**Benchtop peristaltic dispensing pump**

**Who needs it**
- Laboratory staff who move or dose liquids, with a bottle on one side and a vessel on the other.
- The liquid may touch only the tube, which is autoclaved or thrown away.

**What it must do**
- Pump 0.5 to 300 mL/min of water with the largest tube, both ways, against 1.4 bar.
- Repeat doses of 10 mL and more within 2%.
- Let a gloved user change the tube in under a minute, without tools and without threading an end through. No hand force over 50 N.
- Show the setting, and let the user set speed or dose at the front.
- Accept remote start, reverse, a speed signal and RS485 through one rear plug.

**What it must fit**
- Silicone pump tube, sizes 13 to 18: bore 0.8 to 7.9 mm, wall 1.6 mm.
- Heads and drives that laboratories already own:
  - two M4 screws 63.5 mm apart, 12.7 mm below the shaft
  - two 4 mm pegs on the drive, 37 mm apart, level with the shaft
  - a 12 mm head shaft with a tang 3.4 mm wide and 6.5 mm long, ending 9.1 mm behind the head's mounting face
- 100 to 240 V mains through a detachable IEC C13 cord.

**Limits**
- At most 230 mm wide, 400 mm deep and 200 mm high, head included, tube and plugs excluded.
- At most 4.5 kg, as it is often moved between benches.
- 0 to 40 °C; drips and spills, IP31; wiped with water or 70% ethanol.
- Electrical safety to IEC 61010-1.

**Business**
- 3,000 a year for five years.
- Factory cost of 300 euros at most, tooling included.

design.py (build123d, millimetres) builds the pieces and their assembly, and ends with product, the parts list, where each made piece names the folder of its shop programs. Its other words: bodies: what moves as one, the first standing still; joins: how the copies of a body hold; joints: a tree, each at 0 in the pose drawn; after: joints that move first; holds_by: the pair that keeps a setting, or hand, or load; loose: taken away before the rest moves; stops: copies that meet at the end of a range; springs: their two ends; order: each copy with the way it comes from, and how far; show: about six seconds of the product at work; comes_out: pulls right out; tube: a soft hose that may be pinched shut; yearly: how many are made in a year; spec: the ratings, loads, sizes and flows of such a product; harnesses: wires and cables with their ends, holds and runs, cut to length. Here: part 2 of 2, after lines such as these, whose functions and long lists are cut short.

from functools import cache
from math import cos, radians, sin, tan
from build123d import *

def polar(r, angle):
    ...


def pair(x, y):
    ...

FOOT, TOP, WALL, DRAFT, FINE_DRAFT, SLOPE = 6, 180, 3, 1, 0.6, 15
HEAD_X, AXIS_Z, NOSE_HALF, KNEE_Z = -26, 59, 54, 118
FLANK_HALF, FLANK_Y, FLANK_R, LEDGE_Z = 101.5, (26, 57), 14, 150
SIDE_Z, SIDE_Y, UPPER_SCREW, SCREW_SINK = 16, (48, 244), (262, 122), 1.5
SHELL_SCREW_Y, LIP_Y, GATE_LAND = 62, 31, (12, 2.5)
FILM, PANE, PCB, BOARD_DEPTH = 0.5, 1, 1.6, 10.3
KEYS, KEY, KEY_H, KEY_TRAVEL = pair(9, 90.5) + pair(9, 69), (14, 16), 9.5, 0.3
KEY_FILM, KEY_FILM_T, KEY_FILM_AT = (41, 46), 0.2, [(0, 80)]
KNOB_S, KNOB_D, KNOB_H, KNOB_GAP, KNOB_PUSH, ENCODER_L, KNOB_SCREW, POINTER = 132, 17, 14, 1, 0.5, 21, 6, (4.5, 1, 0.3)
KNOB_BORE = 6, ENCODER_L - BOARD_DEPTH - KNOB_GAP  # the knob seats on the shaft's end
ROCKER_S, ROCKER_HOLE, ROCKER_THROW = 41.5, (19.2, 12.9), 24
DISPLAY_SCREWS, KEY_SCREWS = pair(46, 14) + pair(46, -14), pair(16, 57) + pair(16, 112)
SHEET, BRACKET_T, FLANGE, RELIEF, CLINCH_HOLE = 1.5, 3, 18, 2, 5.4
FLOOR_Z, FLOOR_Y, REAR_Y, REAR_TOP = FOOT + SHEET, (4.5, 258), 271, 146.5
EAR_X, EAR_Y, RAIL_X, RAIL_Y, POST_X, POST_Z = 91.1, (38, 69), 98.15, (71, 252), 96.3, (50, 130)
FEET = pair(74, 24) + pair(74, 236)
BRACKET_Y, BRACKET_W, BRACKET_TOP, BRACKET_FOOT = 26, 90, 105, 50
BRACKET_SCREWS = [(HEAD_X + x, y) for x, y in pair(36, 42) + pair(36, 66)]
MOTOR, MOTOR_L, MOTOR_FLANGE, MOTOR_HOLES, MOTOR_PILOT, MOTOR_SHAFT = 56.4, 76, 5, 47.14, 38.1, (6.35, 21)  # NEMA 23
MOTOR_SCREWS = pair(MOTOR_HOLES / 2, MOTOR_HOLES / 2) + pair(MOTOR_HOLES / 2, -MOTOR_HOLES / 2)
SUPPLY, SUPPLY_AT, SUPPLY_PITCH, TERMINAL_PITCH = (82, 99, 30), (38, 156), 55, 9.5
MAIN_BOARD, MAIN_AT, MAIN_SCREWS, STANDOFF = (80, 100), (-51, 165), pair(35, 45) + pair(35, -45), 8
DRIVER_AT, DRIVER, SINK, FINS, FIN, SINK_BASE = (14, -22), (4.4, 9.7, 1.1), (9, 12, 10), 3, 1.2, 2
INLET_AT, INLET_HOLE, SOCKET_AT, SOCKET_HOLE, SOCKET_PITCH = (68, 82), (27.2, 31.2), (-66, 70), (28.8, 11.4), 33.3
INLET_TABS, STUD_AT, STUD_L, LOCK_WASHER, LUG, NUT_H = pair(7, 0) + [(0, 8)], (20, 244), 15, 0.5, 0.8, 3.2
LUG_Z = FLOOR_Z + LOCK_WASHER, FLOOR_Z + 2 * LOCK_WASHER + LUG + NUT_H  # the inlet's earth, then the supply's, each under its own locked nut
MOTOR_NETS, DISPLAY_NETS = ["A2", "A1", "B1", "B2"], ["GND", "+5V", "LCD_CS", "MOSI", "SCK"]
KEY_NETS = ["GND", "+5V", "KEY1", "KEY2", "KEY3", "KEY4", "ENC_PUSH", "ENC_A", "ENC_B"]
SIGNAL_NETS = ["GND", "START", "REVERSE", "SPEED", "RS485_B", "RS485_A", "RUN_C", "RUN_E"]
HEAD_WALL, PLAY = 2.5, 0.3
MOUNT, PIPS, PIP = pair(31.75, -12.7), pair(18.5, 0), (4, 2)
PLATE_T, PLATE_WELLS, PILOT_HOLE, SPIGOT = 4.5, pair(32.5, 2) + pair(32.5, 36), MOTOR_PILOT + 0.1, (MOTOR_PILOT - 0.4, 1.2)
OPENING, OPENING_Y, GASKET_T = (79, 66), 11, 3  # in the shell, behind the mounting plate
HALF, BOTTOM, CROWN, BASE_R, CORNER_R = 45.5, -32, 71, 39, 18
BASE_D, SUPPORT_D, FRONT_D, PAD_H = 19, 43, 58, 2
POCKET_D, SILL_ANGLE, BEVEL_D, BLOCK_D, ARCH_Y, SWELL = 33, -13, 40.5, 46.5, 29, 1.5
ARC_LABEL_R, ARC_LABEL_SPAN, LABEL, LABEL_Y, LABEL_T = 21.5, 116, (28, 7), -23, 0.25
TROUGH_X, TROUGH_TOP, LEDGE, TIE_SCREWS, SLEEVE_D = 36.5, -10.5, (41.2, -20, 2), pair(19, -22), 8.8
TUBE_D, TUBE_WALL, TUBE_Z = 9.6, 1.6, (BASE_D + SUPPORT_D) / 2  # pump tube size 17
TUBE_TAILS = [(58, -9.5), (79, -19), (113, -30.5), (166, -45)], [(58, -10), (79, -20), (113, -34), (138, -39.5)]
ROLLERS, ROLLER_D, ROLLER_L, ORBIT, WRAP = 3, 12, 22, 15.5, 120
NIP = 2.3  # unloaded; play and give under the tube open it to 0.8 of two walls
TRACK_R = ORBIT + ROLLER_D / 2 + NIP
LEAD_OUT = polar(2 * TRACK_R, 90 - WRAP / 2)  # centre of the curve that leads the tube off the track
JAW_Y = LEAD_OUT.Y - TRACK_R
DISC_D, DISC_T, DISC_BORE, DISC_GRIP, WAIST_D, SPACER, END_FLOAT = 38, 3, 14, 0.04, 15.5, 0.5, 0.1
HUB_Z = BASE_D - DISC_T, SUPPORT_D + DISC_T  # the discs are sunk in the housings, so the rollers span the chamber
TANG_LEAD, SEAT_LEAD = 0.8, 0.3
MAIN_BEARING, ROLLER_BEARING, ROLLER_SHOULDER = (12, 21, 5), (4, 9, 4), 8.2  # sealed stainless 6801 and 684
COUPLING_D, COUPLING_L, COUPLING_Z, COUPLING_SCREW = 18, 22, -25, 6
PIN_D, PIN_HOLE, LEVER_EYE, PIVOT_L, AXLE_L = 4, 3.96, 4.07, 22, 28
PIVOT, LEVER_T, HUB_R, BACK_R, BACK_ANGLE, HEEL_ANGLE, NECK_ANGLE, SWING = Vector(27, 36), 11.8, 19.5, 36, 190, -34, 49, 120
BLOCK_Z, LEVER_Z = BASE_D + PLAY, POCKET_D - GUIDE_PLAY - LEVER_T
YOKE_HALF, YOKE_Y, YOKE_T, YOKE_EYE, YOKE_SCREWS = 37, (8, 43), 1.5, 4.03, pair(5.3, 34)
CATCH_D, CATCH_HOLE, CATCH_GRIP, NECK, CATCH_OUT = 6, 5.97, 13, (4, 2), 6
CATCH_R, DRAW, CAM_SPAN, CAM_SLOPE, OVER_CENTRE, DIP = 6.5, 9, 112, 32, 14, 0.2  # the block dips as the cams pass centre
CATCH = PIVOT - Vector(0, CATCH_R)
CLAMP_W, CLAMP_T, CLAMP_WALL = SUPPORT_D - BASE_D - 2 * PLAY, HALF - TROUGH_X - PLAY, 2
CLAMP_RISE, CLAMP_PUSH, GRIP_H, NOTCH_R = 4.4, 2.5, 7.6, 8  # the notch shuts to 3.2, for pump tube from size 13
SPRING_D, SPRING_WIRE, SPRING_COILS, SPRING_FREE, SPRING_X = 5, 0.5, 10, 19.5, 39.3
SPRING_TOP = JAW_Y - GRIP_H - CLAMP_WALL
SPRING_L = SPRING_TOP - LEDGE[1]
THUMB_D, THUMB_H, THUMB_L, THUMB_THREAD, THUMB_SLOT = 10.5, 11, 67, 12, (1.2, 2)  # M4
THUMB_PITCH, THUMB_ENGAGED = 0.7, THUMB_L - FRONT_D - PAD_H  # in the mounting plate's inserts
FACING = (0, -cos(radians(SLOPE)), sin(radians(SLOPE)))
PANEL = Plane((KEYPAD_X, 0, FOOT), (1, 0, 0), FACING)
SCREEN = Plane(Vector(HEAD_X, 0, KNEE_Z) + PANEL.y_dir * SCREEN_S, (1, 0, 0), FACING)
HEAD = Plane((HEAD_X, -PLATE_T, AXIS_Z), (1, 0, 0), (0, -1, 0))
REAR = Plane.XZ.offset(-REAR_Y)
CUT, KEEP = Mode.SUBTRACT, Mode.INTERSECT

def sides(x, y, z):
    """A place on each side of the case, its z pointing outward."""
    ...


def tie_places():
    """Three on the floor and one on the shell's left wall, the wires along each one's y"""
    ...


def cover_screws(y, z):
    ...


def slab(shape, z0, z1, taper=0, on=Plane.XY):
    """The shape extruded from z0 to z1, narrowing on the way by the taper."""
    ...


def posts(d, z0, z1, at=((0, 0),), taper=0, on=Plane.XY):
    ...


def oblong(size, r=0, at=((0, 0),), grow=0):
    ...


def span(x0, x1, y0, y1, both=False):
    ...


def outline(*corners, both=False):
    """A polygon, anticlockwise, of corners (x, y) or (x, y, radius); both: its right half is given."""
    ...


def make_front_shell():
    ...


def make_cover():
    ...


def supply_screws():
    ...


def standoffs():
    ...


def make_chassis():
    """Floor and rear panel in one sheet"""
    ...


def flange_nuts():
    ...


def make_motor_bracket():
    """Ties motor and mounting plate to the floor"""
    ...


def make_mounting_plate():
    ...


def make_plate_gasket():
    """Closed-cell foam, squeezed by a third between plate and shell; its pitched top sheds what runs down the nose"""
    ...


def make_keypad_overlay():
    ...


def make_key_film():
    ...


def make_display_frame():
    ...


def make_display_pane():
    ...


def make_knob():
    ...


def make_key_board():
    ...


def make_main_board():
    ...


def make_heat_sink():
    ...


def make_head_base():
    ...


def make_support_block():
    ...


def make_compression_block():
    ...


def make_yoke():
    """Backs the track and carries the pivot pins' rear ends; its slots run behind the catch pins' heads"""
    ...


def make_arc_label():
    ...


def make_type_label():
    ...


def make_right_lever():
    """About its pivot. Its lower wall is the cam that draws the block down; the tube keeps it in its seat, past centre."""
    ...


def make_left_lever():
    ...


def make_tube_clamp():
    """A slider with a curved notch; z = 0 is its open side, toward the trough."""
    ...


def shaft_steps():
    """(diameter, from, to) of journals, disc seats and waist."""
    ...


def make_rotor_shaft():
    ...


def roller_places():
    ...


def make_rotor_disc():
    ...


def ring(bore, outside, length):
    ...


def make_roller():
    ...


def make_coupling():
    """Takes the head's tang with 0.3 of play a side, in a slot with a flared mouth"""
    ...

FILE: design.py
def make_catch_pin():
    """z = 0 is the base's face. The yoke runs in its neck, and the lever's cam under its head"""
    with BuildPart() as p:
        add(posts(CATCH_D, -CATCH_GRIP, CATCH_OUT))
        chamfer(p.edges().filter_by(GeomType.CIRCLE), SEAT_LEAD)
        add(ring(NECK[0], CATCH_D, NECK[1]), mode=CUT)
    return p.part


def make_mounting_screw():
    with BuildPart() as p:
        add(posts(THUMB_D, 0, THUMB_H))
        chamfer(p.edges().sort_by(Axis.Z)[-1], 1)
        add(posts(4, -THUMB_L, 0))
        add(slab(oblong((2 * THUMB_D, THUMB_SLOT[0])), THUMB_H, THUMB_H - THUMB_SLOT[1]), mode=CUT)
    return p.part


def make_clamp_spring():
    return ring(SPRING_D - 2 * SPRING_WIRE, SPRING_D, SPRING_L)


# ---- Bought parts

def tube_stations(tail):
    """(centre, heading, height) along the tube, from the top roller outward."""
    swell = lambda least, angles: [(a, least + (TUBE_D - least) * sin(radians(90 * a / (WRAP / 2))) ** 2) for a in angles]
    rows = [(polar(TRACK_R - h / 2, 90 - a), polar(1, -a), h) for a, h in swell(NIP, range(0, WRAP // 2, 6))]
    rows += [(LEAD_OUT + polar(TRACK_R + h / 2, 270 - a), polar(1, -a), h) for a, h in swell(GRIP_H + 0.2, range(WRAP // 2, -1, -6))]
    path = Edge.make_spline([(HALF, JAW_Y - GRIP_H / 2 - 0.3), *tail], [polar(1, -10), (Vector(tail[-1]) - tail[-2]).normalized()])
    steps = round(path.length / 5)
    return rows + [(path @ (k / steps), path % (k / steps), min(GRIP_H + 0.4 + k / 2, TUBE_D)) for k in range(steps + 1)]


def make_tube():
    def oval(across, h, wall):
        return Wire([Edge.make_ellipse(TUBE_D / 2 + (TUBE_D - h + 0.1) / 4 - wall, h / 2 - wall * (h / TUBE_D) ** 0.33, across)])

    skins = []
    for way, tail in zip((1, -1), TUBE_TAILS):
        rows = [(Plane((way * at.X, at.Y, 0), (0, 0, 1), (to.X, way * to.Y, 0)), h) for at, to, h in tube_stations(tail)]
        free = 1 + max(k for k, (_, h) in enumerate(rows) if h < TUBE_D)
        outside, bore = ([oval(*row, wall) for row in rows] for wall in (0, TUBE_WALL))
        for ovals in (outside, bore):
            skins += [Face.make_surface_from_curves(a.edge(), b.edge()) for a, b in zip(ovals[:free], ovals[1:])]
            skins += Solid.make_loft(ovals[free:]).faces().filter_by(GeomType.BSPLINE)
        skins.append(Face(outside[-1], bore[-1:]))
    return Solid(Shell(skins)).fix()


def make_motor():
    with BuildPart() as p:
        add(slab(oblong((MOTOR, MOTOR), 4), 0, -MOTOR_L))
        add(slab(oblong((12, 12), 3, MOTOR_SCREWS), -MOTOR_FLANGE, -MOTOR_L), mode=CUT)
        add(posts(MOTOR_PILOT, 0, 1.6))
        add(posts(5, 0, -MOTOR_FLANGE, MOTOR_SCREWS) + posts(MOTOR_SHAFT[0] + 0.05, -20, 2), mode=CUT)
    return p.part


def flatted_shaft(d, z0, z1, flat, flat_from):
    with BuildPart() as p:
        add(posts(d, z0, z1))
        add(slab(span(-d, d, flat, d), flat_from, z1), mode=CUT)
    return p.part


def make_supply():
    w, l, h = SUPPLY
    with BuildPart() as p:
        add(slab(oblong((w, l), 1), 0, h))
        add(slab(span(-w, w, l / 2 - 14, l), 6, h), mode=CUT)
        add(slab(oblong((5 * TERMINAL_PITCH + 2, 13), at=[(0, l / 2 - 7.5)]), 6, 14))
        add(posts(3, 0, 5.5, [(0, s * SUPPLY_PITCH / 2) for s in (1, -1)]), mode=CUT)
    return p.part


def barbs(half, z, way):
    """Two snap wedges that catch behind a panel at z."""
    return slab(outline(*[(half + 0.6, z), (half - 0.2, z + 4 * way)][::way], both=True), -3, 3, on=Plane.XZ)


def make_inlet():
    with BuildPart() as p:
        add(slab(oblong((31, 35), 2), -2.5, 0))
        add(slab(oblong(INLET_HOLE, grow=-0.1), 0, 18))
        add(barbs(INLET_HOLE[0] / 2, SHEET, 1))
        add(slab(outline((12.2, -4), (12.2, 8), (7.5, 12.5), both=True), -3, 14), mode=CUT)
        add(slab(oblong((22, 7), 1, [(0, -10.5)]), -3.5, 0))  # fuse drawer
        add(slab(oblong((2, 4), at=pair(7, 2) + [(0, 6)]), 0, 14))
        add(slab(oblong((0.8, 4.8), at=INLET_TABS), 18, 26))
    return p.part


def make_signal_socket():
    with BuildPart() as p:
        add(slab(oblong((39.2, 12.5), 1), SHEET, SHEET + 4))
        add(slab(outline((11, -3.9, 2), (12.4, 3.9, 2), both=True), -4.5, SHEET + 8))
        add(posts(3, SHEET, SHEET + 4, pair(SOCKET_PITCH / 2, 0)), mode=CUT)
        add(posts(1.1, -4.5, 0, [(k * 1.37, 1.42 if k % 2 else -1.42) for k in range(-7, 8)]), mode=CUT)
    return p.part


def make_switch_body():
    with BuildPart() as p:
        add(slab(oblong((21, 15), 1), 0, 2, 15))
        add(slab(oblong(ROCKER_HOLE, grow=-0.1), 0, -11))
        add(barbs(ROCKER_HOLE[0] / 2, -WALL, -1))
        add(slab(oblong((0.8, 4.8), at=pair(3.5, 0)), -11, -18))
        add(slab(oblong((16, 10.2)), 2, -4), mode=CUT)
    return p.part


def make_switch_rocker():
    return slab(outline((7, -1.5), (7, 4.3, 0.5), (0, 3.2, 12), both=True), -5, 5, on=Plane.XZ)


def make_display():
    with BuildPart() as p:
        add(slab(oblong((98, 35), 1), -PCB, 0))
        add(slab(oblong((84, 26)), 0, 6.8))
        add(slab(oblong((70, 19)), 4.8, 6.8), mode=CUT)
        add(slab(oblong((14, 4.5)), -PCB, -PCB - 6))  # JST PH socket
        add(posts(3.2, -PCB, 0, DISPLAY_SCREWS), mode=CUT)
    return p.part


def make_encoder():
    with BuildPart() as p:
        add(slab(oblong((12, 12), 1), 0, 6.5))
        add(posts(7, 6.5, 10))
        add(posts(6.02, 2 - KNOB_PUSH, 10), mode=CUT)
    return p.part


def make_key_switch():
    with BuildPart() as p:
        add(slab(oblong((6, 6)), 0, 3.6))
        add(posts(3.55, 1 - KEY_TRAVEL, 4), mode=CUT)
    return p.part


def make_foot():
    with BuildPart() as p:
        add(posts(20, FOOT, 0, taper=12))
        add(posts(9.5, 0, FOOT - 2.4) + posts(4.2, 0, FOOT), mode=CUT)
    return p.part


def make_tie_mount():
    with BuildPart() as p:
        add(slab(oblong((12.5, 12.5), 1), 0, 1))
        add(slab(oblong((5, 8)), 1, 3.6))
        add(slab(oblong((6, 4)), 1, 2.5), mode=CUT)
    return p.part


def pan_screw(d, length):
    head, high = {3: (5.6, 2.4), 4: (8, 3.1)}[d]
    with BuildPart() as p:
        add(posts(head, 0, high))
        fillet(p.edges().sort_by(Axis.Z)[-1], high / 2)
        add(posts(d, -length, 0))
        for size in ((d, d / 4), (d / 4, d)):
            add(slab(oblong(size), high, high / 3), mode=CUT)
    return p.part


def set_screw(d, length):
    with BuildPart() as p:
        add(posts(d, -length, 0))
        with BuildSketch():
            RegularPolygon(d / 4, 6, major_radius=False)
        extrude(amount=-d / 2, mode=CUT)
    return p.part


def make_clinch_nut():
    with BuildPart() as p:
        add(ring(4, 7.9, 2))
        add(ring(4, CLINCH_HOLE, -0.9))
    return p.part


def make_nut():
    with BuildPart() as p:
        with BuildSketch():
            RegularPolygon(3.5, 6, major_radius=False)
            Circle(2, mode=CUT)
        extrude(amount=NUT_H)
    return p.part


def make_jack_post():
    with BuildPart() as p:
        with BuildSketch():
            RegularPolygon(2.5, 6, major_radius=False, rotation=30)
            Circle(1.4, mode=CUT)  # 4-40, for the plug's screw
        extrude(amount=4.8)
        add(posts(3, -6, 0.5))
    return p.part


def rod(d, length):
    return posts(d, 0, length)[0]


def bearing_rings(bore, outside, width):
    race = bore + 0.32 * (outside - bore)
    return ring(bore, race, width), ring(race + 0.1, outside, width)


if __name__ == "__main__":
    head, panel, screen, rear, over = HEAD.location, PANEL.location, SCREEN.location, REAR.location, Rot(180, 0, 0)
    motor = head * Pos(0, 0, -PLATE_T - BRACKET_Y - BRACKET_T)
    keys, main = panel * Pos(0, 0, -BOARD_DEPTH), Pos(*MAIN_AT, FOOT + STANDOFF)
    knob, rocker = panel * Pos(0, KNOB_S, KNOB_GAP), panel * Pos(0, ROCKER_S)
    rollers = [head * Pos(p.X, p.Y, TUBE_Z - ROLLER_L / 2) for p in roller_places()]
    roller_seats = [place * Pos(0, 0, z) for place in rollers for z in (0, ROLLER_L - ROLLER_BEARING[2])]
    shaft_seats = [head * Pos(0, 0, z) for z in (HUB_Z[0] - MAIN_BEARING[2], HUB_Z[1])]
    waist = shaft_steps()[2]
    main_inner, main_outer = bearing_rings(*MAIN_BEARING)
    roller_inner, roller_outer = bearing_rings(*ROLLER_BEARING)
    m4, m4_long, m3, tapping, clinch_nut = pan_screw(4, 8), pan_screw(4, 14), pan_screw(3, 6), pan_screw(3, 8), make_clinch_nut()
    lock_washer, motor_flat, encoder_flat = ring(4.3, 8, LOCK_WASHER), MOTOR_SHAFT[0] / 2 - 0.5, 1.5
    assembly = Compound(children=[
        make_chassis(),  # Chassis-1
        *[place * clinch_nut for place in flange_nuts()],  # Flange nut
        *[Pos(x, y, FLOOR_Z) * clinch_nut for x, y in FEET],  # Floor nut
        *[Pos(x, y) * make_foot() for x, y in FEET],  # Foot
        *[Pos(x, y, FOOT - 2.4) * over * m4 for x, y in FEET],  # Foot screw
        *[Pos(x, y, FOOT) * ring(3, 4.2, STANDOFF) for x, y in standoffs()],  # Standoff
        Pos(*STUD_AT, FOOT) * rod(4, STUD_L),  # Earth stud-1
        *[Pos(*STUD_AT, z) * lock_washer for z in (FLOOR_Z, LUG_Z[0] + LUG, LUG_Z[1] + LUG)],  # Toothed washer
        *[Pos(*STUD_AT, z + LUG + LOCK_WASHER) * make_nut() for z in LUG_Z],  # Earth nut
        *[place.location * make_tie_mount() for place in tie_places()],  # Tie mount
        Pos(*SUPPLY_AT, FLOOR_Z) * make_supply(),  # Power supply-1
        *[Pos(x, y, FOOT) * over * m3 for x, y in supply_screws()],  # Supply screw
        main * make_main_board(),  # Main board-1
        main * Pos(*DRIVER_AT, PCB) * slab(oblong(DRIVER), 0, DRIVER[2]),  # Driver chip-1
        main * Pos(*DRIVER_AT, PCB + DRIVER[2]) * make_heat_sink(),  # Heat sink-1
        *[main * Pos(x, y, PCB) * m3 for x, y in MAIN_SCREWS],  # Board screw
        rear * Pos(*INLET_AT) * make_inlet(),  # Mains inlet-1
        rear * Pos(*SOCKET_AT) * make_signal_socket(),  # Signal socket-1
        *[rear * Pos(*SOCKET_AT) * Pos(x, y) * over * make_jack_post() for x, y in pair(SOCKET_PITCH / 2, 0)],  # Jack post
        make_motor_bracket(),  # Motor bracket-1
        *[Pos(x, y, FLOOR_Z + BRACKET_T) * clinch_nut for x, y in BRACKET_SCREWS],  # Bracket nut
        *[Pos(x, y, FOOT) * over * m4 for x, y in BRACKET_SCREWS],  # Bracket screw
        *[motor * Pos(x, y) * over * clinch_nut for x, y in PLATE_WELLS],  # Plate nut
        motor * make_motor(),  # Motor-1
        motor * flatted_shaft(MOTOR_SHAFT[0], -20, MOTOR_SHAFT[1], motor_flat, 5),  # Motor shaft-1
        *[motor * Pos(x, y, BRACKET_T) * clinch_nut for x, y in MOTOR_SCREWS],  # Motor nut
        *[motor * Pos(x, y, -MOTOR_FLANGE) * over * lock_washer for x, y in MOTOR_SCREWS],  # Motor washer
        *[motor * Pos(x, y, -MOTOR_FLANGE - LOCK_WASHER) * over * pan_screw(4, 12) for x, y in MOTOR_SCREWS],  # Motor screw
        head * Pos(0, 0, COUPLING_Z) * make_coupling(),  # Coupling-1
        head * Pos(0, motor_flat + 6, COUPLING_Z + COUPLING_SCREW) * Rot(-90, 0, 0) * set_screw(4, 6),  # Coupling set screw-1
        make_front_shell(),  # Front shell-1
        *[place * m4 for place in sides(EAR_X + WALL, SHELL_SCREW_Y, SIDE_Z)],  # Shell screw
        screen * Pos(0, 0, -FILM - PANE) * make_display_pane(),  # Display pane-1
        screen * Pos(0, 0, -FILM) * make_display_frame(),  # Display frame-1
        screen * Pos(0, 0, -BOARD_DEPTH) * make_display(),  # Display-1
        screen * Pos(0, 0, -BOARD_DEPTH) * slab(oblong((70, 19)), 4.8, 6.8),  # Display glass-1
        *[screen * Pos(x, y, -BOARD_DEPTH - PCB) * over * tapping for x, y in DISPLAY_SCREWS],  # Display screw
        keys * Pos(0, 0, -PCB) * make_key_board(),  # Key board-1
        *[keys * Pos(x, y, -PCB) * over * tapping for x, y in KEY_SCREWS],  # Key board screw
        *[keys * Pos(x, y) * make_key_switch() for x, y in KEYS],  # Key switch
        *[keys * Pos(x, y, 1) * rod(3.5, KEY_H - 1) for x, y in KEYS],  # Key plunger
        keys * Pos(0, KNOB_S) * make_encoder(),  # Encoder-1
        keys * Pos(0, KNOB_S) * Rot(0, 0, 180) * flatted_shaft(5.97, 2, ENCODER_L, encoder_flat, 12),  # Encoder shaft-1
        panel * Pos(0, 0, -FILM - KEY_FILM_T) * make_key_film(),  # Key film-1
        panel * Pos(0, 0, -FILM) * make_keypad_overlay(),  # Keypad overlay-1
        knob * make_knob(),  # Knob-1
        knob * Pos(0, -encoder_flat - 6, KNOB_SCREW) * Rot(90, 0, 0) * set_screw(3, 6),  # Knob set screw-1
        rocker * make_switch_body(),  # Power switch-1
        rocker * Rot(0, -ROCKER_THROW / 2, 0) * make_switch_rocker(),  # Power rocker-1
        head * make_mounting_plate(),  # Mounting plate-1
        head * Pos(0, 0, -HEAD_WALL - GASKET_T) * make_plate_gasket(),  # Plate gasket-1
        *[head * Pos(x, y) * ring(4, 5, -8) for x, y in MOUNT],  # Insert
        *[motor * Pos(x, y, BRACKET_T + WALL) * m4 for x, y in PLATE_WELLS],  # Plate screw
        make_cover(),  # Cover-1
        *[place * m4_long for place in cover_screws(SIDE_Y[0], SIDE_Z)],  # Front cover screw
        *[place * m4 for place in cover_screws(SIDE_Y[1], SIDE_Z) + cover_screws(*UPPER_SCREW)],  # Rear cover screw
        head * make_head_base(),  # Head base-1
        *[head * Pos(x, y, BASE_D) * make_catch_pin() for x, y in pair(CATCH.X, CATCH.Y)],  # Catch pin
        head * make_support_block(),  # Support block-1
        *[head * Pos(x, y, SUPPORT_D - 2) * over * pan_screw(3, 12) for x, y in TIE_SCREWS],  # Support screw
        head * Pos(0, 0, FRONT_D - LABEL_T) * make_type_label(),  # Type label-1
        *[place * main_outer for place in shaft_seats],  # Shaft bearing outer
        *[place * main_inner for place in shaft_seats],  # Shaft bearing inner
        head * make_rotor_shaft(),  # Rotor shaft-1
        *[head * Pos(0, 0, z) * make_rotor_disc() for z in (waist[1] - DISC_T, waist[2])],  # Rotor disc
        *[place * Pos(0, 0, (ROLLER_L - AXLE_L) / 2) * rod(PIN_D - 0.01, AXLE_L) for place in rollers],  # Roller axle
        *[place * Pos(0, 0, z) * ring(4.1, 5.5, SPACER) for place in rollers for z in (-SPACER - END_FLOAT / 2, ROLLER_L + END_FLOAT / 2)],  # Shim washer
        *[place * make_roller() for place in rollers],  # Roller
        *[place * roller_outer for place in roller_seats],  # Roller bearing outer
        *[place * roller_inner for place in roller_seats],  # Roller bearing inner
        *[head * Pos(s * (HALF - CLAMP_T), 0, TUBE_Z) * Rot(0, s * 90, 0) * make_tube_clamp() for s in (1, -1)],  # Tube clamp
        *[head * Pos(x, y, TUBE_Z) * Rot(-90, 0, 0) * make_clamp_spring() for x, y in pair(SPRING_X, LEDGE[1])],  # Clamp spring
        head * Pos(0, 0, TUBE_Z) * make_tube(),  # Tube-1
        head * make_compression_block(),  # Compression block-1
        head * Pos(0, 0, BLOCK_D - LABEL_T) * make_arc_label(),  # Arc label-1
        head * Pos(PIVOT.X, PIVOT.Y, LEVER_Z) * make_right_lever(),  # Right lever-1
        head * Pos(-PIVOT.X, PIVOT.Y, LEVER_Z) * make_left_lever(),  # Left lever-1
        *[head * Pos(x, y, BLOCK_Z) * rod(PIN_D, PIVOT_L) for x, y in pair(PIVOT.X, PIVOT.Y)],  # Pivot pin
        head * Pos(0, 0, BLOCK_Z) * make_yoke(),  # Yoke-1
        *[head * Pos(x, y, BLOCK_Z) * over * tapping for x, y in YOKE_SCREWS],  # Yoke screw
        *[head * Pos(x, y, FRONT_D + PAD_H) * make_mounting_screw() for x, y in MOUNT],  # Mounting screw
    ])


def copies(name, count):
    return [f"{name}-{k + 1}" for k in range(count)]


def made(name, material, finish, **more):
    return {name: {"folder": name.lower().replace(" ", "_"), "material": material, "finish": finish, **more}}


def bought(names, what, finish=None, **more):
    return {name: {"bought": what, **({"finish": finish} if finish else {}), **more} for name in names.split(", ")}


def tapped(d, pitch, places, z0, z1, male=False):
    return [{"male": male, "d": d, "pitch": pitch, "from": [x, y, z0], "to": [x, y, z1]} for x, y in places]


def on(plane, *point):
    return list(plane.from_local_coords(point))


def put(names, way=None, travel=30, **more):
    return {"put": [names] if isinstance(names, str) else names, **({"from": list(way), "travel": travel} if way else {}), **more}


def each_side(names, inside=False):
    return [put(names[inside::2], RIGHT, 20), put(names[not inside::2], LEFT, 20)]


UP, DOWN, FRONT, BACK, RIGHT, LEFT, BEHIND = (0, 0, 1), (0, 0, -1), (0, -1, 0), (0, 1, 0), (1, 0, 0), (-1, 0, 0), -PANEL.z_dir
HANDS = (("right", "Right lever-1", 1, 1), ("left", "Left lever-1", 2, -1))
CASE_WHITE, HEAD_WHITE, GREY, BLACK, STEEL = "#e9e8e8 plastic", "#f0ecec plastic", "#68708a plastic", "black plastic", "stainless steel"
STEPPER = "stepper motor NEMA 23 x 76, 1.8 deg, 1.5 A, 4.3 ohm, 17 mH, 2.2 N m"  # pulls 1.4 N m at 100 rpm on the board's 1.3 A
LEVERS_OPEN, LIFT = {"right lever": SWING, "left lever": SWING}, 45
UNSCREWED = round(360 * THUMB_ENGAGED / THUMB_PITCH)


def turns(count):
    return {"rotor": 360 * count, **{f"roller {k + 1}": round(360 * count * (1 + 2 * ORBIT / ROLLER_D)) for k in range(ROLLERS)}}


def latch(angle, lift):
    return {"right lever": angle, "left lever": angle, "block": lift}


def tube_mouth(way, tail):
    end, heading, _ = tube_stations(tail)[-1]
    return on(HEAD, way * (end - heading * 2).X, (end - heading * 2).Y, TUBE_Z)


def plug(board, ref):
    return {"board": f"{board} board-1", "ref": ref}


def tie(k):
    place = tie_places()[k - 1]
    return {"tie": f"Tie mount-{k}", "at": on(place, 0, 0, 6), "along": list(place.y_dir)}


def terminals(*names):
    """Screw terminals of the power supply."""
    at = {name: [SUPPLY_AT[0] + (2 - k) * TERMINAL_PITCH, SUPPLY_AT[1] + SUPPLY[1] / 2 - 1, FLOOR_Z + 10] for k, name in enumerate(("L", "N", "PE", "V-", "V+"))}
    return {"on": "Power supply-1", "by": "ferrule", "at": at[names[-1]], "out": BACK, "pins": {name: at[name] for name in names}}


def earth_lug(k, out):
    return {"on": "Earth stud-1", "by": "ring M4", "at": [*STUD_AT, LUG_Z[k]], "out": out, "row": UP}


def one_to_one(nets, a, b, size, amps):
    colours = "black red yellow green blue white grey orange violet".split()
    return [[net, f"{a}.{k + 1}", f"{b}.{k + 1}", f"{size} {colours[k]}", amps] for k, net in enumerate(nets)]


lever_tip = on(HEAD, PIVOT.X + 5, PIVOT.Y + 33, LEVER_Z + LEVER_T / 2)
lever_loads = [["Right lever-1", "Catch pin-1"], "back pressure of the flattened hose"]
inlet_tabs = {name: on(REAR, INLET_AT[0] + x, INLET_AT[1] + y, 19) for name, (x, y) in zip(("L", "N", "PE"), INLET_TABS)}
harnesses = [
    {"name": "Mains", "after": "Plate screw-1",
     "ends": {"inlet": {"on": "Mains inlet-1", "by": "spade 4.8", "at": on(REAR, *INLET_AT, 19), "out": FRONT, "pins": inlet_tabs},
              "switch": {"on": "Power switch-1", "by": "spade 4.8", "at": on(PANEL, 0, ROCKER_S, -12), "out": BEHIND, "row": RIGHT, "pitch": 7},
              "supply": terminals("L", "N"), "earth": earth_lug(0, RIGHT)},
     "holds": {"fork": {"at": [66, 228, 44], "along": DOWN}, "tie 1": tie(1), "tie 2": tie(2)},
     "runs": [["inlet", 52, "fork"], {"via": ["fork", 62, "tie 1", 115, "tie 2", 60, "switch"], "cover": "sleeve"}, ["fork", 42, "supply"], ["fork", 62, "earth"]],
     "wires": [["L", "inlet.L", "switch.1", "0.75 mm2 brown", 0.5], ["L switched", "switch.2", "supply.L", "0.75 mm2 brown", 0.5],
               ["N", "inlet.N", "supply.N", "0.75 mm2 blue", 0.5],
               ["PE", "inlet.PE", "earth.1", "0.75 mm2 green-yellow"]]},
    {"name": "Bond", "after": "Earth nut-1", "ends": {"earth": earth_lug(1, LEFT), "supply": terminals("PE")}, "runs": [["earth", 65, "supply"]],
     "wires": [["PE", "earth.1", "supply.PE", "0.75 mm2 green-yellow"]]},
    {"name": "24 V", "after": "Board screw-1", "ends": {"supply": terminals("V-", "V+"), "main": plug("Main", "J1")}, "runs": [["supply", 75, "main"]],
     "wires": [["+24V", "supply.V+", "main.1", "AWG20 red", 1.5], ["GND", "supply.V-", "main.2", "AWG20 black", 1.5]]},
    {"name": "Remote", "after": "Jack post-1",
     "ends": {"main": plug("Main", "J5"),
              "socket": {"on": "Signal socket-1", "by": "solder", "at": on(REAR, *SOCKET_AT, SHEET + 8), "out": FRONT, "row": RIGHT, "pitch": 2.74}},
     "runs": [["main", 85, "socket"]], "wires": one_to_one(SIGNAL_NETS, "main", "socket", "AWG26", 0.05)},
    {"name": "Motor", "after": "Bracket screw-1",
     "ends": {"main": plug("Main", "J2"),
              "motor": {"on": "Motor-1", "by": "lead", "at": [HEAD_X, BRACKET_Y + BRACKET_T + MOTOR_L, AXIS_Z + 15], "out": BACK, "row": RIGHT, "pitch": 2}},
     "runs": [{"via": ["main", 65, "motor"], "cover": "twisted"}], "wires": one_to_one(MOTOR_NETS, "main", "motor", "AWG22", 1.3)},
    {"name": "Display", "after": "Plate screw-1",
     "ends": {"main": plug("Main", "J3"), "lcd": {"on": "Display-1", "by": "JST PH 5", "at": on(SCREEN, 0, 0, -BOARD_DEPTH - PCB - 6), "out": BEHIND, "row": RIGHT}},
     "holds": {"tie": tie(4)}, "runs": [{"via": ["main", 112, "tie", 105, "lcd"], "cover": "ties"}], "wires": one_to_one(DISPLAY_NETS, "main", "lcd", "AWG26", 0.06)},
    {"name": "Keys", "after": "Plate screw-1", "ends": {"main": plug("Main", "J4"), "keys": plug("Key", "J1")},
     "holds": {"tie": tie(3)}, "runs": [{"via": ["main", 95, "tie", 135, "keys"], "cover": "ties"}], "wires": one_to_one(KEY_NETS, "main", "keys", "AWG26", 0.01)},
]

product = {
    "name": "Benchtop peristaltic dispensing pump",
    "yearly": 3000,
    "pieces": {
        **made("Front shell", "ABS V0", CASE_WHITE), **made("Cover", "ABS V0", CASE_WHITE),
        **made("Mounting plate", "PBT-GF30", CASE_WHITE), **made("Plate gasket", "foam", "#9a958e plastic"),
        **made("Chassis", "galvanised steel DX51D", "zinc steel"), **made("Motor bracket", "galvanised steel DX51D", "zinc steel"),
        **made("Keypad overlay", "PET", BLACK, flexible=True), **made("Key film", "PET", BLACK, flexible=True),
        **made("Display frame", "PC", BLACK), **made("Display pane", "PC", "clear"),
        **made("Knob", "aluminium 6061-T6", "black anodised",
               threads=[{"male": False, "d": 3, "pitch": 0.5, "from": [0, -KNOB_D / 2, KNOB_SCREW], "to": [0, -KNOB_BORE[0] / 2, KNOB_SCREW]}]),
        **made("Main board", "FR4", "green plastic"), **made("Key board", "FR4", "green plastic"),
        **made("Heat sink", "aluminium 6063-T6", "aluminium"),
        **made("Coupling", "stainless steel 303", STEEL,
               threads=[{"male": False, "d": 4, "pitch": 0.7, "from": [0, COUPLING_D / 2, COUPLING_SCREW], "to": [0, MOTOR_SHAFT[0] / 2, COUPLING_SCREW]}]),
        **made("Head base", "PPSU", HEAD_WHITE), **made("Support block", "PPSU", HEAD_WHITE), **made("Compression block", "PPSU", HEAD_WHITE),
        **made("Right lever", "PA6-GF30", GREY), **made("Left lever", "PA6-GF30", GREY), **made("Tube clamp", "acetal (POM)", GREY),
        **made("Clamp spring", "stainless steel 304", STEEL), **made("Catch pin", "stainless steel 303", STEEL), **made("Yoke", "stainless steel 304", STEEL),
        **made("Rotor shaft", "stainless steel 303", STEEL), **made("Rotor disc", "stainless steel 304", STEEL), **made("Roller", "stainless steel 303", STEEL),
        **made("Mounting screw", "cold-heading steel C10C", "blackened steel", threads=tapped(4, THUMB_PITCH, [(0, 0)], THUMB_THREAD - THUMB_L, -THUMB_L, True)),
        **made("Arc label", "PET", BLACK), **made("Type label", "PET", BLACK),
        **bought("Tube", "silicone pump tube size 17, 6.4 x 9.6", "translucent white plastic", material="silicone", tube=TUBE_D),
        **bought("Motor", STEPPER, "black paint", grams=1050),
        **bought("Motor shaft", STEPPER, "steel"),
        **bought("Power supply", "enclosed switch-mode power supply 90-260 V AC to 24 V 50 W", "aluminium", grams=230,
                 threads=tapped(3, 0.5, [(0, s * SUPPLY_PITCH / 2) for s in (1, -1)], 0, 5.5)),

        **bought("Mains inlet", "IEC C14 snap-in inlet with fuse T1A 250 V", BLACK, material="PA6 V0", grams=15),
        **bought("Signal socket", "D-sub 15 panel socket, solder cups, M3 nuts", "steel", grams=10, threads=tapped(3, 0.5, pair(SOCKET_PITCH / 2, 0), SHEET, SHEET + 4)),
        **bought("Power switch, Power rocker", "snap-in rocker switch 21 x 15, 250 V 6 A, 5 N", BLACK, material="PA6 V0"),
        **bought("Display", "backlit LCD module 128 x 32, serial, 5 V 0.3 W", "#1c2630 plastic", grams=30),
        **bought("Display glass", "backlit LCD module 128 x 32, serial, 5 V 0.3 W", "#2a2ae0 plastic", grams=7),
        **bought("Encoder, Encoder shaft", "rotary encoder EC11 with 5 N push switch, 20 detents, 12 N mm", "steel", grams=3),
        **bought("Key switch, Key plunger", "tactile switch 6 x 6 x 9.5, 2.6 N", BLACK, grams=0.2),
        **bought("Driver chip", "stepper driver chip TMC2226-SA, 2 W", BLACK, grams=0.1),
        **bought("Foot", "screw-on rubber foot 20 x 6", "black rubber", material="rubber"),
        **bought("Tie mount", "self-adhesive cable tie mount 12.5", "white plastic", material="PA6"),
        **bought("Shaft bearing outer, Shaft bearing inner", "BEARING 6801", STEEL), **bought("Roller bearing outer, Roller bearing inner", "BEARING 684", STEEL),
        **bought("Shim washer", "shim washer 4 x 5.5 x 0.5", STEEL, material="stainless steel 304"),
        **bought("Roller axle", f"dowel pin ISO 2338 4 h8 x {AXLE_L}", STEEL, material="stainless steel 303"), **bought("Pivot pin", f"ISO2338 4x{PIVOT_L}", STEEL),
        **bought("Flange nut, Floor nut, Bracket nut, Plate nut, Motor nut", "CLINCH M4"), **bought("Standoff", f"STANDOFF M3x{STANDOFF}"),
        **bought("Toothed washer, Motor washer", "toothed lock washer DIN 6798 A 4.3", "zinc steel"),
        **bought("Earth stud", f"STUD M4x{STUD_L}"), **bought("Earth nut", "ISO4032 M4"), **bought("Insert", "INSERT M4x8"),
        **bought("Foot screw, Bracket screw, Shell screw, Plate screw, Rear cover screw", "ISO7045 M4x8"), **bought("Motor screw", "ISO7045 M4x12"),
        **bought("Front cover screw", "ISO7045 M4x14"), **bought("Supply screw, Board screw", "ISO7045 M3x6"),
        **bought("Jack post", "D-sub jack post, M3 x 6 stud, 4-40 socket", "steel", threads=tapped(3, 0.5, [(0, 0)], 0, -6, True)),
        **bought("Display screw, Key board screw", "TAPPING 3x8"), **bought("Yoke screw", "TAPPING 3x8", STEEL), **bought("Support screw", "TAPPING 3x12", STEEL),
        **bought("Coupling set screw", "ISO4026 M4x6"), **bought("Knob set screw", "ISO4026 M3x6", "blackened steel"),
    },
    "bodies": {
        "frame": ["Chassis-1"],
        "rotor": ["Motor shaft-1", "Coupling-1", "Coupling set screw-1", "Rotor shaft-1", *copies("Rotor disc", 2), *copies("Shaft bearing inner", 2),
                  *copies("Roller axle", 3), *copies("Shim washer", 6), *copies("Roller bearing inner", 6)],
        **{f"roller {k}": [f"Roller-{k}", f"Roller bearing outer-{2 * k - 1}", f"Roller bearing outer-{2 * k}"] for k in (1, 2, 3)},
        "block": ["Compression block-1", "Arc label-1", *copies("Pivot pin", 2), "Yoke-1", *copies("Yoke screw", 2)],
        **{f"{side} lever": [lever] for side, lever, _, _ in HANDS},
        **{f"{side} clamp": [f"Tube clamp-{k}"] for side, _, k, _ in HANDS},
        **{f"{side} screw": [f"Mounting screw-{k}"] for side, _, k, _ in HANDS},
        **{f"key {k}": [f"Key plunger-{k}"] for k in (1, 2, 3, 4)},
        "tube": ["Tube-1"], "knob": ["Knob-1", "Knob set screw-1", "Encoder shaft-1"], "rocker": ["Power rocker-1"],
    },
    "joins": [
        *[[c, "Chassis-1", "press"] for c in copies("Flange nut", 8) + copies("Floor nut", 4) + copies("Standoff", 4) + ["Earth stud-1"]],
        *[[c, "Motor bracket-1", "press"] for c in copies("Bracket nut", 4) + copies("Plate nut", 4) + copies("Motor nut", 4)],
        *[[c, "Chassis-1", "glue"] for c in copies("Tie mount", 3)], ["Tie mount-4", "Front shell-1", "glue"],
        *[[c, "Mounting plate-1", "press"] for c in copies("Insert", 2)],  # set in hot
        ["Coupling set screw-1", "Coupling-1", "glue"],  # thread locker
        ["Mains inlet-1", "Chassis-1", "snap"], ["Power switch-1", "Front shell-1", "snap"],
        ["Driver chip-1", "Main board-1", "solder"], ["Heat sink-1", "Driver chip-1", "glue"],
        *[[c, "Key board-1", "solder"] for c in copies("Key switch", 4) + ["Encoder-1"]],
        *[[c, "Front shell-1", "glue"] for c in ("Display pane-1", "Display frame-1", "Key film-1", "Keypad overlay-1")],
        ["Arc label-1", "Compression block-1", "glue"], ["Type label-1", "Support block-1", "glue"], ["Plate gasket-1", "Mounting plate-1", "glue"],
        *[[c, "Head base-1", "press"] for c in copies("Catch pin", 2)],
        *[[c, "Compression block-1", "press"] for c in copies("Pivot pin", 2)],
        *[[c, "Rotor shaft-1", "press"] for c in copies("Rotor disc", 2) + copies("Shaft bearing inner", 2)],
        *[[c, disc, "press"] for c in copies("Roller axle", 3) for disc in copies("Rotor disc", 2)],
        *[[f"Roller bearing outer-{k + 1}", f"Roller-{k // 2 + 1}", "press"] for k in range(6)],
    ],
    "joints": [
        {"name": "rotor", "type": "hinge", "on": "frame", "moves": "rotor", "at": on(HEAD, 0, 0, TUBE_Z), "axis": BACK},
        *[{"name": f"roller {k + 1}", "type": "hinge", "on": "rotor", "moves": f"roller {k + 1}", "at": on(HEAD, p.X, p.Y, TUBE_Z), "axis": FRONT}
          for k, p in enumerate(roller_places())],
        {"name": "block", "type": "slide", "on": "frame", "moves": "block", "at": on(HEAD, 0, 45, BASE_D), "axis": UP, "range": [-DIP, LIFT],
         "after": LEVERS_OPEN, "comes_out": True, "holds_by": "hand"},
        *[{"name": f"{side} lever", "type": "hinge", "on": "block", "moves": f"{side} lever", "at": on(HEAD, s * PIVOT.X, PIVOT.Y, LEVER_Z + LEVER_T / 2),
           "axis": [0, s, 0], "range": [0, SWING], "after": {"block": -DIP}, "holds_by": [lever, f"Catch pin-{k}"]} for side, lever, k, s in HANDS],
        *[{"name": f"{side} clamp", "type": "slide", "on": "frame", "moves": f"{side} clamp", "at": on(HEAD, s * SPRING_X, SPRING_TOP, TUBE_Z),
           "axis": UP, "range": [-CLAMP_PUSH, CLAMP_RISE]} for side, _, _, s in HANDS],
        {"name": "tube", "type": "slide", "on": "frame", "moves": "tube", "at": on(HEAD, 0, TRACK_R, TUBE_Z), "axis": UP, "range": [0, 30],
         "after": {**LEVERS_OPEN, "block": LIFT}, "loose": True},
        *[{"name": f"{side} screw", "type": "screw", "on": "frame", "moves": f"{side} screw", "at": on(HEAD, *MOUNT[k - 1], 0), "axis": FRONT,
           "pitch": THUMB_PITCH, "range": [0, UNSCREWED], "comes_out": True} for side, _, k, _ in HANDS],
        {"name": "knob", "type": "turn-slide", "on": "frame", "moves": "knob", "at": on(PANEL, 0, KNOB_S, 0), "axis": BEHIND, "range": {"slide": [0, KNOB_PUSH]},
         "holds_by": ["Encoder-1", "Encoder shaft-1"]},
        {"name": "rocker", "type": "hinge", "on": "frame", "moves": "rocker", "at": on(PANEL, 0, ROCKER_S, 0), "axis": PANEL.y_dir, "range": [0, ROCKER_THROW],
         "holds_by": ["Power switch-1", "Power rocker-1"]},
        *[{"name": f"key {k + 1}", "type": "slide", "on": "frame", "moves": f"key {k + 1}", "at": on(PANEL, x, y, -FILM), "axis": BEHIND, "range": [0, KEY_TRAVEL]}
          for k, (x, y) in enumerate(KEYS)],
    ],
    "stops": [
        {"joint": "block", "at": -DIP, "between": ["Yoke-1", "Catch pin-1"]},
        *[{"joint": f"{side} lever", "at": at, "between": [lever, stop]} for side, lever, k, _ in HANDS for at, stop in ((0, f"Catch pin-{k}"), (SWING, "Compression block-1"))],
        *[{"joint": f"{side} clamp", "at": at, "between": [f"Tube clamp-{k}", "Support block-1"]} for side, _, k, _ in HANDS for at in (-CLAMP_PUSH, CLAMP_RISE)],
        *[{"joint": f"{side} screw", "at": 0, "between": [f"Mounting screw-{k}", "Support block-1"]} for side, _, k, _ in HANDS],
    ],
    "springs": [{"copy": f"Clamp spring-{k}", "from": ["frame", on(HEAD, s * SPRING_X, LEDGE[1], TUBE_Z)],
                 "to": [f"{side} clamp", on(HEAD, s * SPRING_X, SPRING_TOP, TUBE_Z)]} for side, _, k, s in HANDS],
    "harnesses": harnesses,
    "spec": {
        "size": [None, None, TOP], "grams": 3800, "volts": 230, "watts": 40, "ip": 31, "rpm": 100,
        "mates": [["Motor bracket-1", "NEMA 23"]],
        "flows": [{"of": "water", "bar": 1.4, "in": tube_mouth(-1, TUBE_TAILS[1]), "out": tube_mouth(1, TUBE_TAILS[0])}],
        "wetted": ["Tube-1"], "meets": ["water", "ethanol", "autoclave"], "range_c": [0, 40],
        "loads": [{"joint": "rotor", "newton_metres": 1}, *[{"joint": f"{side} lever", "newtons": 50} for side, *_ in HANDS]],
        "acts": [
            {"act": "open lever", "joint": "right lever", "from": 0, "to": SWING, "grip": "Right lever-1", "at": lever_tip, "hold": "Chassis-1", "by": lever_loads,
             "curve": [[0, 4.5], [2, 5.7], [OVER_CENTRE, 4.2], [30, 0.6], [50, -1], [70, -1], [100, 0.1], [SWING, 0.1]], "source": "worked"},
            {"act": "lift block", "joint": "block", "from": 0, "to": LIFT, "grip": "Compression block-1", "at": on(HEAD, 0, 60, BLOCK_D - 1), "hold": "Chassis-1",
             "by": [["Compression block-1", "Head base-1"]], "curve": [[0, 0.8], [LIFT, 0.7]], "source": "worked"},
            {"act": "lay tube in", "joint": "tube", "from": 30, "to": 0, "grip": "Tube-1", "at": on(HEAD, *TUBE_TAILS[0][1], TUBE_Z), "hold": "Chassis-1",
             "by": ["bending of the hose"], "curve": [[30, 0.2], [10, 0.5], [0, 2]], "source": "estimated"},
            {"act": "push clamp down", "joint": "right clamp", "from": 0, "to": -CLAMP_PUSH, "grip": "Tube clamp-1", "at": on(HEAD, HALF - 1, -CLAMP_RISE, SUPPORT_D - 2),
             "hold": "Chassis-1", "by": ["Clamp spring-1"], "curve": [[0, 5.5], [-CLAMP_PUSH, 7]], "source": "worked"},
            {"act": "close lever", "joint": "left lever", "from": SWING, "to": 0, "grip": "Left lever-1", "at": [2 * HEAD_X - lever_tip[0], *lever_tip[1:]],
             "hold": "Chassis-1", "by": [["Left lever-1", "Catch pin-2"], lever_loads[1]],
             "curve": [[SWING, 0.1], [100, 0.2], [70, 3.7], [30, 5.7], [OVER_CENTRE, 4.2], [2, 1.3], [0, 5]], "source": "worked"},
            {"act": "rock the power switch", "joint": "rocker", "from": 0, "to": ROCKER_THROW, "grip": "Power rocker-1", "at": on(PANEL, 5, ROCKER_S, 5), "hold": "Chassis-1",
             "by": ["Power switch-1"], "curve": [[0, 1], [9, 5], [14, -1], [ROCKER_THROW, 3]], "source": "usual for such switches"},
            {"act": "knob detent", "joint": "knob.turn", "from": 0, "to": 36, "grip": "Knob-1", "at": on(PANEL, 0, KNOB_S, 9), "hold": "Chassis-1",
             "by": ["Encoder-1"], "curve": [[0, 2], [5, 12], [13, -4], [18, 2], [23, 12], [31, -4], [36, 2]], "source": "usual for such encoders"},
            {"act": "press the knob", "joint": "knob.slide", "from": 0, "to": KNOB_PUSH, "grip": "Knob-1", "at": on(PANEL, 0, KNOB_S, KNOB_GAP + KNOB_H), "hold": "Chassis-1",
             "by": ["Encoder-1"], "curve": [[0, 1], [0.3, 5], [0.4, 3], [KNOB_PUSH, 5]], "source": "usual for such encoders"},
            {"act": "key press", "joint": "key 3", "from": 0, "to": KEY_TRAVEL, "grip": "Key plunger-3", "at": on(PANEL, *KEYS[2], KEY_H - BOARD_DEPTH), "hold": "Chassis-1",
             "by": ["Key switch-3"], "curve": [[0, 0.5], [0.15, 3.3], [0.25, 2.6], [KEY_TRAVEL, 4]], "source": "usual for such switches, with the film worked"},
            {"act": "fasten the head with a driver", "joint": "right screw", "from": UNSCREWED, "to": 0, "grip": "Mounting screw-1",
             "at": on(HEAD, *MOUNT[0], FRONT_D + PAD_H + THUMB_H), "hold": "Head base-1", "by": [["Mounting screw-1", "Insert-1"], ["Mounting screw-1", "Support block-1"]],
             "curve": [[UNSCREWED, 10], [100, 20], [0, 450]], "source": "usual for such heads"},
            {"act": "lift", "grip": "Cover-1", "at": [FLANK_HALF, 110, FOOT], "by": ["weight"], "curve": [[0, 0], [2, 37], [100, 37]], "source": "worked"},
        ],
    },
    "order": [
        put("Chassis-1"), *each_side(copies("Flange nut", 8), True), put(copies("Floor nut", 4), UP), put(copies("Standoff", 4) + ["Earth stud-1"], DOWN),
        put(copies("Foot", 4), DOWN), put(copies("Foot screw", 4), DOWN),
        put("Toothed washer-1", UP), put(copies("Tie mount", 3), UP), put("Power supply-1", UP), put(copies("Supply screw", 2), DOWN),
        {"group": "main board", "steps": [put("Main board-1"), put("Driver chip-1", UP), put("Heat sink-1", UP)]},
        put("@main board", UP), put(copies("Board screw", 4), UP),
        put("Mains inlet-1", BACK), put("Signal socket-1", FRONT), put(copies("Jack post", 2), BACK),
        {"group": "drive", "steps": [put("Motor bracket-1"), put(copies("Bracket nut", 4), UP), put(copies("Plate nut", 4), BACK), put(copies("Motor nut", 4), FRONT),
                                     put(["Motor-1", "Motor shaft-1"], BACK), put(copies("Motor washer", 4), BACK, 80), put(copies("Motor screw", 4), BACK, 90),
                                     put("Coupling-1", FRONT), put("Coupling set screw-1", UP)]},
        put("@drive", UP), put(copies("Bracket screw", 4), DOWN),
        {"group": "key board", "steps": [put("Key board-1"), put(copies("Key switch", 4) + copies("Key plunger", 4), FACING), put(["Encoder-1", "Encoder shaft-1"], FACING)]},
        {"group": "front", "steps": [put("Front shell-1"), put("Display pane-1", FACING), put("Display frame-1", FACING), put(["Display-1", "Display glass-1"], BEHIND),
                                     put(copies("Display screw", 4), BEHIND), put("@key board", BEHIND), put(copies("Key board screw", 4), BEHIND),
                                     put("Key film-1", FACING), put("Keypad overlay-1", FACING), put("Knob-1", FACING), put("Knob set screw-1", -PANEL.y_dir),
                                     put(["Power switch-1", "Power rocker-1"], FACING), put("Tie mount-4", RIGHT, 10)]},
        put("@front", FRONT, 80), *each_side(copies("Shell screw", 2)),
        {"group": "plate", "steps": [put("Mounting plate-1"), put(copies("Insert", 2), FRONT), put("Plate gasket-1", BACK, 40)]},
        put("@plate", FRONT, 40), put(copies("Plate screw", 4), FRONT, 40),
        *[put(name, UP) for name in ("Toothed washer-2", "Earth nut-1", "Toothed washer-3", "Earth nut-2")],
        put("Cover-1", UP, 180), *each_side(copies("Front cover screw", 2) + copies("Rear cover screw", 4)),
        *[{"group": f"roller {k}", "steps": [put(f"Roller-{k}"), *[put([f"Roller bearing outer-{n}", f"Roller bearing inner-{n}"], way)
                                                                    for n, way in ((2 * k - 1, BACK), (2 * k, FRONT))]]} for k in (1, 2, 3)],
        {"group": "rotor", "steps": [put("Rotor shaft-1"), put("Rotor disc-1", BACK, 40), put(copies("Roller axle", 3), FRONT), put(copies("Shim washer", 6)[::2], FRONT),
                                     *[put(f"@roller {k}", FRONT) for k in (1, 2, 3)], put(copies("Shim washer", 6)[1::2], FRONT), put("Rotor disc-2", FRONT),
                                     *[put([f"Shaft bearing outer-{k}", f"Shaft bearing inner-{k}"], way) for k, way in ((1, BACK), (2, FRONT))]]},
        *[{"group": f"{side} clamp", "steps": [put(f"Tube clamp-{k}"), put(f"Clamp spring-{k}", (-s, 0, 0))]} for side, _, k, s in HANDS],
        # Each clamp slides onto its ledge from behind, its spring held up through its open side
        {"group": "support", "steps": [put("Support block-1"), put("Type label-1", FRONT), put("@right clamp", BACK), put("@left clamp", BACK)]},
        {"group": "head", "steps": [put("Head base-1"), put(copies("Catch pin", 2), FRONT), put("@rotor", FRONT, 60), put("@support", FRONT, 50),
                                    put(copies("Support screw", 2), BACK, 55)]},
        put("@head", FRONT), put(copies("Mounting screw", 2), FRONT, 70),
        {"group": "block", "steps": [put("Compression block-1"), put("Arc label-1", FRONT), put(copies("Pivot pin", 2), BACK),
                                     put(["Right lever-1", "Left lever-1"], BACK), put("Yoke-1", BACK), put(copies("Yoke screw", 2), BACK)]},
        put("Tube-1", UP, 80), put("@block", UP, 80),  # with its levers open
    ],
    "show": [
        {"move": {"knob.turn": 120}, "light": True, "seconds": 0.7},
        {"move": latch(OVER_CENTRE, -DIP), "seconds": 0.2}, {"move": latch(45, 0), "seconds": 0.2}, {"move": latch(SWING, DRAW), "seconds": 0.5},
        {"move": {"block": 30}, "seconds": 0.6},
        {"move": turns(1), "seconds": 1.2, "steady": True},
        {"move": {"block": DRAW}, "seconds": 0.6},
        {"move": latch(45, 0), "seconds": 0.5}, {"move": latch(OVER_CENTRE, -DIP), "seconds": 0.2}, {"move": latch(0, 0), "seconds": 0.2},
        {"move": turns(4), "seconds": 2, "steady": True},
    ],
}
